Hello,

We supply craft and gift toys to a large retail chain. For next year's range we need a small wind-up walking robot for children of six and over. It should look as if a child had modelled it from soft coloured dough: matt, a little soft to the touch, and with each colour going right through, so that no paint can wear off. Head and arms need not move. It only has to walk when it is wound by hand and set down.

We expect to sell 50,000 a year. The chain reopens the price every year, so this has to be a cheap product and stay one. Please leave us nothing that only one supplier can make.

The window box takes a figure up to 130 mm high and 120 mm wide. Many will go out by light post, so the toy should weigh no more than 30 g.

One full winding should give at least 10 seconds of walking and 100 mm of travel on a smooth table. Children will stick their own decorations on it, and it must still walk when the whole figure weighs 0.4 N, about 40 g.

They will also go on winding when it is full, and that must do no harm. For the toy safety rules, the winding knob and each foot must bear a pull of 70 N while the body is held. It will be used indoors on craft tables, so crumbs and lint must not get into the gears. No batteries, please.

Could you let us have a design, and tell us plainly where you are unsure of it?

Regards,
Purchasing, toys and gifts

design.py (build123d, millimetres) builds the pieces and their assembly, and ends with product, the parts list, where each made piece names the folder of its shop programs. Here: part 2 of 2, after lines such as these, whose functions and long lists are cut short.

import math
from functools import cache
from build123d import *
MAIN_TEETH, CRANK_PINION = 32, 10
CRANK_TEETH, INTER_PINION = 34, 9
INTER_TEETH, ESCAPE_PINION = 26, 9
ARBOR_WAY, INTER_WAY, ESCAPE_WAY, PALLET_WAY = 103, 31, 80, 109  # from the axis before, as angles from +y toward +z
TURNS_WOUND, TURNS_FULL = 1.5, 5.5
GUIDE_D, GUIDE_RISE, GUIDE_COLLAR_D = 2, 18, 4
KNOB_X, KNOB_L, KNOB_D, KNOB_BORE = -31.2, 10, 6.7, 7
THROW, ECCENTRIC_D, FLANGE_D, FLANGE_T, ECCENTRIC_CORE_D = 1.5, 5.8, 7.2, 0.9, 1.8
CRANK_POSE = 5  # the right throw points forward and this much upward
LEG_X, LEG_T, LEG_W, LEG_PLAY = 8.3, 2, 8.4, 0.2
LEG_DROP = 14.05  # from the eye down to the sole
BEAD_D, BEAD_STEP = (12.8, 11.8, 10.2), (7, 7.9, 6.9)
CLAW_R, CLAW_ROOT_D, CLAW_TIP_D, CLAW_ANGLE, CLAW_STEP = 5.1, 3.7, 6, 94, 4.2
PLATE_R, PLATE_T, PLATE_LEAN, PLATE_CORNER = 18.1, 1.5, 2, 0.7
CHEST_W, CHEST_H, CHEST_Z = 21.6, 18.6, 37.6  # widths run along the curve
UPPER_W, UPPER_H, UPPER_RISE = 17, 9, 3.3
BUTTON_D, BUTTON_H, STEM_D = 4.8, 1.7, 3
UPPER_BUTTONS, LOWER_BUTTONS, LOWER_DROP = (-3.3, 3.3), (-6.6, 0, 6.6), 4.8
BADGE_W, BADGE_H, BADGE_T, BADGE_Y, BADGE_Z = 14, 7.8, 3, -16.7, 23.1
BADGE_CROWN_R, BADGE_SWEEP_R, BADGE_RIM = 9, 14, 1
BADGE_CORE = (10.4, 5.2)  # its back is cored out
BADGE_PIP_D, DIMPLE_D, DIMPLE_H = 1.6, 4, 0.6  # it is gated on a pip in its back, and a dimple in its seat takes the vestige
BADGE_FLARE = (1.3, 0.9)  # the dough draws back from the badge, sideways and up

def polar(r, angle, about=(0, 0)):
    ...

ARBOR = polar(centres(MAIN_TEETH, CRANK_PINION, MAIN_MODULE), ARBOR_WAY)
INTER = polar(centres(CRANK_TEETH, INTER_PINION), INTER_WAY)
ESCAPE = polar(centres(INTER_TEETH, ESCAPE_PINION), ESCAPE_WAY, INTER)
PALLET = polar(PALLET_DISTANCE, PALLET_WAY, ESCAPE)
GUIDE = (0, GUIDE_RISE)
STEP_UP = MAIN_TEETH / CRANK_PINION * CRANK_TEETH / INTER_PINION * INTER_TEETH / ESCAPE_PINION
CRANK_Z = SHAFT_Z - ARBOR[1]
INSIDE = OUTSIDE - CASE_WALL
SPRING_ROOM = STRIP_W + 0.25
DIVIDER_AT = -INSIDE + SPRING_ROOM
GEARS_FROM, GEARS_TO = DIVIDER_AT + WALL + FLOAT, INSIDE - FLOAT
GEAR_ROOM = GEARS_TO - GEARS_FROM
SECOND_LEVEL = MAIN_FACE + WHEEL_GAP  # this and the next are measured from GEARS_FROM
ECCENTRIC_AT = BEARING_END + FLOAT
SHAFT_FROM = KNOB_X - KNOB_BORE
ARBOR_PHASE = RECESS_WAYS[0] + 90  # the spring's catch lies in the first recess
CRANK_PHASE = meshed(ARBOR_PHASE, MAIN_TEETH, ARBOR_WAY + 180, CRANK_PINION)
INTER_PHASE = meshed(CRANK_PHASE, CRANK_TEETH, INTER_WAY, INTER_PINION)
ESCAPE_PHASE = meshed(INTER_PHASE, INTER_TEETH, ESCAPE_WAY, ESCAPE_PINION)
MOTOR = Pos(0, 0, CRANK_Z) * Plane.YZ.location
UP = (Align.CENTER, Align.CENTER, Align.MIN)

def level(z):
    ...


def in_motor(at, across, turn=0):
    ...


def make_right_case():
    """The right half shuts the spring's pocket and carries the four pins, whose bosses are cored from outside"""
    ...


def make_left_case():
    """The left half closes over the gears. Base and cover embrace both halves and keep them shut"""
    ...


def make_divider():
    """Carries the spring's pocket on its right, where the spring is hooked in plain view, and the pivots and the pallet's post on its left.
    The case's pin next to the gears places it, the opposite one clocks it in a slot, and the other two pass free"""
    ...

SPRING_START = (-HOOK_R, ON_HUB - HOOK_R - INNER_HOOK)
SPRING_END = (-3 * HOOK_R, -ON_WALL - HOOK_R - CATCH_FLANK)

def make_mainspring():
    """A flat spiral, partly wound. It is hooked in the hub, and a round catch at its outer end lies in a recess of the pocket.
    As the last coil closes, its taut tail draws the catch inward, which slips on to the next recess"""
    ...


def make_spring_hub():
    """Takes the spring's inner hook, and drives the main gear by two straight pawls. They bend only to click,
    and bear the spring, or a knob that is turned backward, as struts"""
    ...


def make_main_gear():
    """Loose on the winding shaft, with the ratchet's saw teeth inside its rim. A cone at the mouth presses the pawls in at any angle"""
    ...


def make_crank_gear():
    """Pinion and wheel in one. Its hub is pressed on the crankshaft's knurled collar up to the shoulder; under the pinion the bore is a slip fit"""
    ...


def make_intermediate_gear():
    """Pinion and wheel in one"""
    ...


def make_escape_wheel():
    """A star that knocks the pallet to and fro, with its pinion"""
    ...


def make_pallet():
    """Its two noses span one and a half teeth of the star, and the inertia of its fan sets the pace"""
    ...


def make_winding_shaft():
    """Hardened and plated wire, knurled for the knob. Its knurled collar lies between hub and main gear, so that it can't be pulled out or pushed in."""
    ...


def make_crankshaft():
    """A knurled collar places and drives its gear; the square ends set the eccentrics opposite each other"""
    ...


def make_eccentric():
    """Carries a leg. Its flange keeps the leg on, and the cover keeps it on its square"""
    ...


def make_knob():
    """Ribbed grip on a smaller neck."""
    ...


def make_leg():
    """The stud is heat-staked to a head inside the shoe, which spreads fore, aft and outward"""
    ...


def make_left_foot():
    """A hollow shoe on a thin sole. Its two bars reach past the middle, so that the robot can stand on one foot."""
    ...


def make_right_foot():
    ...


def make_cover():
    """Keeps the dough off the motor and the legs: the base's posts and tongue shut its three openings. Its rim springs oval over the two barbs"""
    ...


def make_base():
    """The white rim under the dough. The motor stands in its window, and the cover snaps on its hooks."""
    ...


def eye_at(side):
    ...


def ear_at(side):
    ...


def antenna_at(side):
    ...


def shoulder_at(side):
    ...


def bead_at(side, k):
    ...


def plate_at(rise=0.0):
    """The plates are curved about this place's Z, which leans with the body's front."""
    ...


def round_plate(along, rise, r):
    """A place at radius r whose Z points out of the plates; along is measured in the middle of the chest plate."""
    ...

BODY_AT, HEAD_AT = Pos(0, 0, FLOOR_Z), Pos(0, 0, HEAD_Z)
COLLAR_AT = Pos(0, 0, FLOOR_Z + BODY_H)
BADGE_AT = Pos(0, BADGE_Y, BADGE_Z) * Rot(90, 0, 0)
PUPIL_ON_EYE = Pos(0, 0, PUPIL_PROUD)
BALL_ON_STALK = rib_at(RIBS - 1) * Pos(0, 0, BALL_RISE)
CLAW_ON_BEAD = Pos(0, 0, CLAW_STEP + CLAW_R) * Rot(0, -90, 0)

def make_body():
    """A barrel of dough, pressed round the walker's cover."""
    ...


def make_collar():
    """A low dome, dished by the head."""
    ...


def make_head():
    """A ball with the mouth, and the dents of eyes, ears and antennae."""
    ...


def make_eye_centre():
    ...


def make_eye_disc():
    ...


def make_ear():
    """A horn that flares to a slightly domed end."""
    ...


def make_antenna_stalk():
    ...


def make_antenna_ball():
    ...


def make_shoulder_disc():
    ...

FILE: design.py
def arm_bead(k):
    """Each bead is dished by the one before it."""
    with BuildPart() as bead:
        Sphere(BEAD_D[k] / 2)
        if k:
            with Locations((0, 0, -BEAD_STEP[k])):
                Sphere(BEAD_D[k - 1] / 2, mode=Mode.SUBTRACT)
    return bead.part


@cache
def make_large_bead():
    return arm_bead(0)


@cache
def make_middle_bead():
    return arm_bead(1)


@cache
def make_small_bead():
    blank, dent = arm_bead(2), CLAW_ON_BEAD * make_claw()
    with BuildPart() as bead:
        add(blank)
        add(dent, mode=Mode.SUBTRACT)
    return bead.part


@cache
def make_claw():
    """A roll bent to a U that opens toward +X, thin in the middle and swollen at the finger tips."""
    root, tip = CLAW_ROOT_D / 2, CLAW_TIP_D / 2
    rows = [(CLAW_ANGLE * k / 7, root + (tip - root) * math.sin(math.pi * k / 14) ** 2) for k in range(8)]
    rows += [(CLAW_ANGLE + math.degrees(tip * math.sin(math.radians(a)) / CLAW_R), tip * math.cos(math.radians(a))) for a in (22, 42, 58, 72, 84)]
    with BuildPart() as claw:
        for angle, r in [(-a, r) for a, r in rows[:0:-1]] + rows:
            with BuildSketch(Plane((*polar(CLAW_R, 180 + angle), 0), x_dir=(*polar(-1, 180 + angle), 0), z_dir=(*polar(1, 270 + angle), 0))):
                Circle(r)
        loft()
    return claw.part


def curved_plate(r, wide, high):
    """Rolled-out dough, cut square and laid round the body's front."""
    angle = math.degrees(wide / (r + PLATE_T / 2))
    with BuildPart() as plate:
        with BuildSketch(Plane.XZ.rotated((0, 0, -90 - angle / 2))):
            with Locations((r + PLATE_T / 2, 0)):
                Rectangle(PLATE_T, high)
        revolve(axis=Axis.Z, revolution_arc=angle)
        fillet(plate.edges().filter_by(lambda e: abs(e.length - PLATE_T) < 0.01), PLATE_CORNER)
    return plate.part


def holed_plate(r, wide, high, buttons, rise):
    blank = curved_plate(r, wide, high)
    with BuildPart() as plate:
        add(blank)
        with Locations(*[round_plate(along, rise, r) for along in buttons]):  # for the buttons' stems
            Cylinder(STEM_D / 2, 3 * PLATE_T, mode=Mode.SUBTRACT)
    return plate.part


@cache
def make_chest_plate():
    return holed_plate(PLATE_R, CHEST_W, CHEST_H, LOWER_BUTTONS, -LOWER_DROP)


@cache
def make_upper_plate():
    return holed_plate(PLATE_R + PLATE_T, UPPER_W, UPPER_H, UPPER_BUTTONS, 0)


@cache
def make_button():
    """A flattened ball. Foam needs 3 mm to fill, so it has a stem in the plate"""
    r, stem = BUTTON_D / 2, STEM_D / 2 - 0.02
    with BuildPart() as button:
        with BuildSketch(Plane.XZ) as profile:
            with BuildLine():
                TangentArc((0, BUTTON_H), (r, BUTTON_H - 0.6), tangent=(1, 0))
                Polyline((0, BUTTON_H), (0, 0.05 - PLATE_T), (stem, 0.05 - PLATE_T), (stem, 0), (r, 0), (r, BUTTON_H - 0.6))
            make_face()
            fillet(profile.vertices().group_by(Axis.X)[-1].sort_by(Axis.Y)[-1], 1)
        revolve(axis=Axis.Z)
    return button.part


def badge_seat():
    with BuildPart() as seat:
        with BuildSketch():
            Ellipse(BADGE_W / 2, BADGE_H / 2)
        extrude(amount=BADGE_T + 1)
    return seat.part


def badge_dent():
    """The badge is pressed into the dough, which stands back round it."""
    with BuildPart() as dent:
        for z, (wider, higher) in (0, (0, 0)), (BADGE_T + 1, BADGE_FLARE):
            with BuildSketch(level(z)):
                Ellipse(BADGE_W / 2 + wider, BADGE_H / 2 + higher)
        loft(ruled=True)
        with Locations((0, 0, -DIMPLE_H)):
            Cone(DIMPLE_D / 2 - DIMPLE_H, DIMPLE_D / 2, DIMPLE_H, align=UP)
    return dent.part


@cache
def make_badge():
    """A matt oval, domed both ways and set into the dough."""
    oval = badge_seat()
    with BuildPart() as badge:
        with BuildSketch(Plane.ZY):
            with BuildLine():
                crown = CenterArc((BADGE_T - BADGE_CROWN_R, 0), BADGE_CROWN_R, -40, 80)
                Polyline(crown @ 0, (-4, (crown @ 0).Y), (-4, (crown @ 1).Y), crown @ 1)
            make_face()
        revolve(axis=Axis((0, 0, BADGE_T - BADGE_SWEEP_R), (0, 1, 0)), revolution_arc=45)
        mirror(about=Plane.YZ)
        add(oval, mode=Mode.INTERSECT)
        with BuildSketch():
            Ellipse(BADGE_CORE[0] / 2, BADGE_CORE[1] / 2)
            Circle(BADGE_PIP_D / 2, mode=Mode.SUBTRACT)
        extrude(amount=BADGE_RIM, mode=Mode.SUBTRACT)
    return badge.part


def throw_angle(side):
    return 90 - 90 * side - CRANK_POSE


def leg_turn(side):
    y, z = polar(THROW, throw_angle(side))
    return math.degrees(math.atan2(y, GUIDE_RISE - z))


def leg_at(side):
    return in_motor(polar(THROW, throw_angle(side)), side * (LEG_X + LEG_T), leg_turn(side)) * Rot(0, 90 + 90 * side, 0)


def foot_at(side):
    y, z = polar(THROW, throw_angle(side))
    return Pos(0, y, CRANK_Z + z) * Rot(leg_turn(side), 0, 0) * Pos(0, 0, -LEG_DROP)


def eccentric_at(side):
    return in_motor((0, 0), side * ECCENTRIC_AT, throw_angle(side)) * Rot(90 - 90 * side, 0, 0)


def button_at(along, rise, layers):
    return plate_at() * round_plate(along, rise, PLATE_R + layers * PLATE_T)


SIDES = (-1, 1)
HUB_AT = in_motor(ARBOR, GEARS_FROM, ARBOR_PHASE)
SPRING_AT = in_motor(ARBOR, -INSIDE + SPRING_ROOM / 2, ARBOR_PHASE)

if __name__ == "__main__":
    assembly = Compound(children=[
        MOTOR * make_right_case(),  # Right case-1
        MOTOR * make_left_case(),  # Left case-1
        in_motor((0, 0), DIVIDER_AT) * make_divider(),  # Divider-1
        SPRING_AT * make_mainspring(),  # Mainspring-1
        in_motor(ARBOR, SHAFT_FROM) * make_winding_shaft(),  # Winding shaft-1
        HUB_AT * make_spring_hub(),  # Spring hub-1
        in_motor(ARBOR, KNOB_X) * Rot(180, 0, 0) * make_knob(),  # Knob-1
        HUB_AT * make_main_gear(),  # Main gear-1
        in_motor((0, 0), 0, -CRANK_POSE) * make_crankshaft(),  # Crankshaft-1
        in_motor((0, 0), GEARS_FROM, CRANK_PHASE) * make_crank_gear(),  # Crank gear-1
        in_motor(INTER, GEARS_FROM, INTER_PHASE) * make_intermediate_gear(),  # Intermediate gear-1
        in_motor(ESCAPE, GEARS_FROM, ESCAPE_PHASE) * make_escape_wheel(),  # Escape wheel-1
        in_motor(PALLET, GEARS_FROM + SECOND_LEVEL, PALLET_WAY - 90) * make_pallet(),  # Pallet-1
        *[eccentric_at(side) * make_eccentric() for side in SIDES],  # Eccentric
        *[leg_at(side) * make_leg() for side in SIDES],  # Leg
        foot_at(-1) * make_right_foot(),  # Right foot-1
        foot_at(1) * make_left_foot(),  # Left foot-1
        BODY_AT * make_base(),  # Base-1
        BODY_AT * make_cover(),  # Cover-1
        BODY_AT * make_body(),  # Body-1
        COLLAR_AT * make_collar(),  # Collar-1
        HEAD_AT * make_head(),  # Head-1
        *[eye_at(side) * make_eye_disc() for side in SIDES],  # Eye disc
        *[eye_at(side) * PUPIL_ON_EYE * make_eye_centre() for side in SIDES],  # Eye centre
        *[ear_at(side) * make_ear() for side in SIDES],  # Ear
        *[antenna_at(side) * make_antenna_stalk() for side in SIDES],  # Antenna stalk
        *[antenna_at(side) * BALL_ON_STALK * make_antenna_ball() for side in SIDES],  # Antenna ball
        *[shoulder_at(side) * make_shoulder_disc() for side in SIDES],  # Shoulder disc
        *[bead_at(side, 0) * make_large_bead() for side in SIDES],  # Large bead
        *[bead_at(side, 1) * make_middle_bead() for side in SIDES],  # Middle bead
        *[bead_at(side, 2) * make_small_bead() for side in SIDES],  # Small bead
        *[bead_at(side, 2) * CLAW_ON_BEAD * make_claw() for side in SIDES],  # Claw
        plate_at() * make_chest_plate(),  # Chest plate-1
        plate_at(UPPER_RISE) * make_upper_plate(),  # Upper plate-1
        button_at(UPPER_BUTTONS[0], UPPER_RISE, 2) * make_button(),  # Purple button-1
        button_at(UPPER_BUTTONS[1], UPPER_RISE, 2) * make_button(),  # Red button-1
        *[button_at(along, -LOWER_DROP, 1) * make_button() for along in LOWER_BUTTONS],  # Yellow button
        BADGE_AT * make_badge(),  # Badge-1
    ])

    PURPLE, YELLOW, RED, WHITE = "#5a35a8 matt foam", "#edcb4a matt foam", "#d23c48 matt foam", "#f0eff2 matt foam"
    DOUGH = "foam"

    def piece(name, material, finish, folder=None, **more):
        return {name: {"folder": folder or name.lower().replace(" ", "_"), "material": material, "finish": finish, **more}}

    def world(at, across):
        return [across, at[0], CRANK_Z + at[1]]

    def way(place, axis=(0, 0, 1)):
        return list((place * Pos(*axis)).position - place.position)

    def hinge(name, on, moves, at, across, **more):
        return {"name": name, "type": "hinge", "on": on, "moves": moves, "at": world(at, across), "axis": [1, 0, 0], **more}

    def put(copy, direction, travel):
        return {"put": [copy], "from": direction, "travel": travel}

    RIGHT, LEFT, ABOVE, BELOW = [-1, 0, 0], [1, 0, 0], [0, 0, 1], [0, 0, -1]
    GEARS_MID, LEG_MID = GEARS_FROM + GEAR_ROOM / 2, LEG_X + LEG_T / 2
    BUTTONS = [("Purple button-1", "Upper plate-1", UPPER_BUTTONS[0]), ("Red button-1", "Upper plate-1", UPPER_BUTTONS[1]),
               *[(f"Yellow button-{k + 1}", "Chest plate-1", along) for k, along in enumerate(LOWER_BUTTONS)]]

    # Each piece of dough, what it is stuck on, and the way it comes from
    STUCK = [("Collar-1", "Body-1", ABOVE), ("Head-1", "Collar-1", ABOVE), ("Badge-1", "Body-1", way(BADGE_AT)),
             ("Chest plate-1", "Body-1", way(button_at(0, 0, 0))), ("Upper plate-1", "Chest plate-1", way(button_at(0, 0, 0))),
             *[(button, plate, way(button_at(along, 0, 0))) for button, plate, along in BUTTONS]]
    for n, side in enumerate(SIDES, 1):
        arm = way(bead_at(side, 0))
        STUCK += [(f"Eye disc-{n}", "Head-1", way(eye_at(side))), (f"Eye centre-{n}", f"Eye disc-{n}", way(eye_at(side))), (f"Ear-{n}", "Head-1", way(ear_at(side))),
                  (f"Shoulder disc-{n}", "Body-1", way(shoulder_at(side))), (f"Large bead-{n}", f"Shoulder disc-{n}", way(shoulder_at(side))),
                  (f"Middle bead-{n}", f"Large bead-{n}", arm), (f"Small bead-{n}", f"Middle bead-{n}", arm), (f"Claw-{n}", f"Small bead-{n}", arm),
                  (f"Antenna stalk-{n}", "Head-1", way(antenna_at(side))), (f"Antenna ball-{n}", f"Antenna stalk-{n}", way(antenna_at(side) * BALL_ON_STALK))]

    product = {
        "name": "Wind-up walking dough robot",
        "yearly": 50000,
        "pieces": {
            **piece("Right case", "ABS", "white plastic"), **piece("Left case", "ABS", "white plastic"), **piece("Divider", "ABS", "white plastic"),
            **piece("Mainspring", "stainless spring steel 301", "stainless steel"),
            **piece("Winding shaft", "steel C45", "nickel"), **piece("Crankshaft", "steel C45", "nickel"),
            **piece("Knob", "acetal (POM)", "#dcdae4 matt plastic"), **piece("Spring hub", "PA6", "#e8e2d0 plastic"),
            **piece("Main gear", "acetal (POM)", "white plastic"), **piece("Crank gear", "PA6", "#e8e2d0 plastic"),
            **piece("Intermediate gear", "acetal (POM)", "white plastic"), **piece("Escape wheel", "PA6", "#e8e2d0 plastic"),
            **piece("Pallet", "acetal (POM)", "white plastic"), **piece("Eccentric", "acetal (POM)", "white plastic"),
            **piece("Leg", "ABS", "white plastic", set=True), **piece("Right foot", "ABS", "white matt plastic"), **piece("Left foot", "ABS", "white matt plastic"),
            **piece("Base", "ABS", "white matt plastic"), **piece("Cover", "ABS", "white plastic"), **piece("Badge", "ABS", "#c81e2d matt plastic"),
            **piece("Body", DOUGH, PURPLE), **piece("Collar", DOUGH, WHITE), **piece("Head", DOUGH, YELLOW),
            **piece("Eye disc", DOUGH, RED), **piece("Eye centre", DOUGH, YELLOW), **piece("Ear", DOUGH, PURPLE),
            **piece("Antenna stalk", DOUGH, WHITE), **piece("Antenna ball", DOUGH, RED), **piece("Shoulder disc", DOUGH, YELLOW),
            **piece("Large bead", DOUGH, RED), **piece("Middle bead", DOUGH, RED), **piece("Small bead", DOUGH, RED), **piece("Claw", DOUGH, YELLOW),
            **piece("Chest plate", DOUGH, RED), **piece("Upper plate", DOUGH, YELLOW),
            **piece("Purple button", DOUGH, PURPLE, "button"), **piece("Red button", DOUGH, RED, "button"), **piece("Yellow button", DOUGH, YELLOW, "button"),
        },
        "bodies": {
            "trunk": ["Right case-1"],
            "main gear": ["Main gear-1"],
            "arbor": ["Winding shaft-1", "Spring hub-1", "Knob-1"],
            "crank": ["Crankshaft-1", "Crank gear-1", "Eccentric-1", "Eccentric-2"],
            "intermediate gear": ["Intermediate gear-1"],
            "escape wheel": ["Escape wheel-1"],
            "pallet": ["Pallet-1"],
            "right leg": ["Leg-1", "Right foot-1"],
            "left leg": ["Leg-2", "Left foot-1"],
        },
        "joins": [
            ["Right case-1", "Left case-1", "press"], ["Base-1", "Cover-1", "snap"],
            ["Winding shaft-1", "Spring hub-1", "press"], ["Winding shaft-1", "Knob-1", "press"],
            ["Crankshaft-1", "Crank gear-1", "press"], ["Crankshaft-1", "Eccentric-1", "press"], ["Crankshaft-1", "Eccentric-2", "press"],
            ["Leg-1", "Right foot-1", "stake"], ["Leg-2", "Left foot-1", "stake"],
            ["Body-1", "Cover-1", "overmould"],
            *[[copy, on, "glue"] for copy, on, _ in STUCK],  # PVA glue in each dent, left a day to dry
        ],
        # The arbor turns with the main gear while the spring runs down ("run"), and clicks round inside it while it is wound ("wind").
        "joints": [
            # The main gear runs on one way without end; this range is the spring's, from run down to where its catch slips
            hinge("run", "trunk", "main gear", ARBOR, GEARS_MID, range=[-360 * TURNS_WOUND, 360 * (TURNS_FULL - TURNS_WOUND)]),
            hinge("wind", "main gear", "arbor", ARBOR, GEARS_MID, holds_by=["Spring hub-1", "Main gear-1"]),  # clockwise only, seen on the knob
            hinge("crank", "trunk", "crank", (0, 0), 0),
            hinge("intermediate", "trunk", "intermediate gear", INTER, GEARS_MID),
            hinge("escape", "trunk", "escape wheel", ESCAPE, GEARS_MID),
            hinge("pallet", "trunk", "pallet", PALLET, GEARS_MID + 1, range=[-10, 10]),  # it flies free until a nose meets the star, 4 to 12 each way
            hinge("right leg", "crank", "right leg", polar(THROW, throw_angle(-1)), -LEG_MID),
            hinge("left leg", "crank", "left leg", polar(THROW, throw_angle(1)), LEG_MID),
        ],
        "loops": [{"between": [leg, "trunk"], "type": "slot", "at": world(GUIDE, side * LEG_MID), "axis": [1, 0, 0], "along": way(foot_at(side))}
                  for leg, side in (("right leg", -1), ("left leg", 1))],
        # The spring pushes the train and the escapement lets it go, so each wheel's angle is counted from the escape wheel
        "couples": [
            {"follows": "intermediate", "drive": "escape", "ratio": -ESCAPE_PINION / INTER_TEETH, "between": ["Intermediate gear-1", "Escape wheel-1"]},
            {"follows": "crank", "drive": "intermediate", "ratio": -INTER_PINION / CRANK_TEETH, "between": ["Crank gear-1", "Intermediate gear-1"]},
            {"follows": "run", "drive": "crank", "ratio": -CRANK_PINION / MAIN_TEETH, "between": ["Main gear-1", "Crank gear-1"]},
        ],
        "plucks": [["Spring hub-1", "Main gear-1"]],  # the pawls click over the ratchet
        "followers": [
            {"joint": "pallet", "between": ["Pallet-1", "Escape wheel-1"], "pushed": True},
        ],
        # Overwound, the outer end slips from recess to recess at about 10 N mm
        "springs": [{"copy": "Mainspring-1", "from": ["trunk", list((SPRING_AT * Pos(*SPRING_END)).position)], "to": ["arbor", list((SPRING_AT * Pos(*SPRING_START)).position)]}],
        "order": [
            {"put": ["Winding shaft-1"]},
            put("Spring hub-1", RIGHT, 42),
            put("Main gear-1", LEFT, 9),
            put("Divider-1", RIGHT, 48),
            put("Mainspring-1", RIGHT, 40),  # pushed from its keeper ring into the open pocket, with its hook over the hub's notch; it is left dry
            put("Right case-1", RIGHT, 45),
            {"group": "crank", "steps": [{"put": ["Crankshaft-1"]}, put("Crank gear-1", RIGHT, 18)]},
            put("@crank", LEFT, 20),
            put("Escape wheel-1", LEFT, 9),
            put("Intermediate gear-1", LEFT, 9),
            put("Pallet-1", LEFT, 6),
            put("Left case-1", LEFT, 12),  # teeth and bearings take silicone grease first; so do the legs' eyes, slots and rails
            put("Leg-1", RIGHT, 35), put("Eccentric-1", RIGHT, 6),
            put("Knob-1", RIGHT, 9),  # the shaft's far end stands on an anvil pin in its open bearing
            put("Leg-2", LEFT, 5), put("Eccentric-2", LEFT, 6),
            put("Base-1", BELOW, 22),
            *[put(foot, way(foot_at(side), (0, 0, -1)), 8) for foot, side in (("Right foot-1", -1), ("Left foot-1", 1))],  # staked with the leg's head in a nest
            put("Cover-1", ABOVE, 32),
            put("Body-1", ABOVE, 45),  # it is formed in place round cover and shaft
            *[put(copy, direction, 8) for copy, _, direction in STUCK],
        ],
        # The spring is the only supply: there are no cables, boards or sensors.
        # It lies between case and hub, and gives the main gear 4 to 10 N mm through the pawls
        "drives": [{"joint": "run", "by": ["Mainspring-1", "Main gear-1"], "rated": 0.006, "peak": 0.0098, "speed": 200}],
        "show": [{"move": {"wind": 360}, "seconds": 2.5}, {"move": {"escape": 360 * STEP_UP}, "seconds": 2.5, "steady": True}],
        "spec": {
            "grams": 22,
            "size": [None, None, 115],
            "work": [{"drive": "run", "by": "spring", "out": "crank", "travel": 360 * TURNS_FULL * MAIN_TEETH / CRANK_PINION, "newtons": 0.4}],
            "loads": [{"on": copy, "newtons": 70, "way": pull} for copy, pull in (("Knob-1", RIGHT), ("Right foot-1", BELOW), ("Left foot-1", BELOW))],  # pulled while the body is held, not against the floor
        },
    }
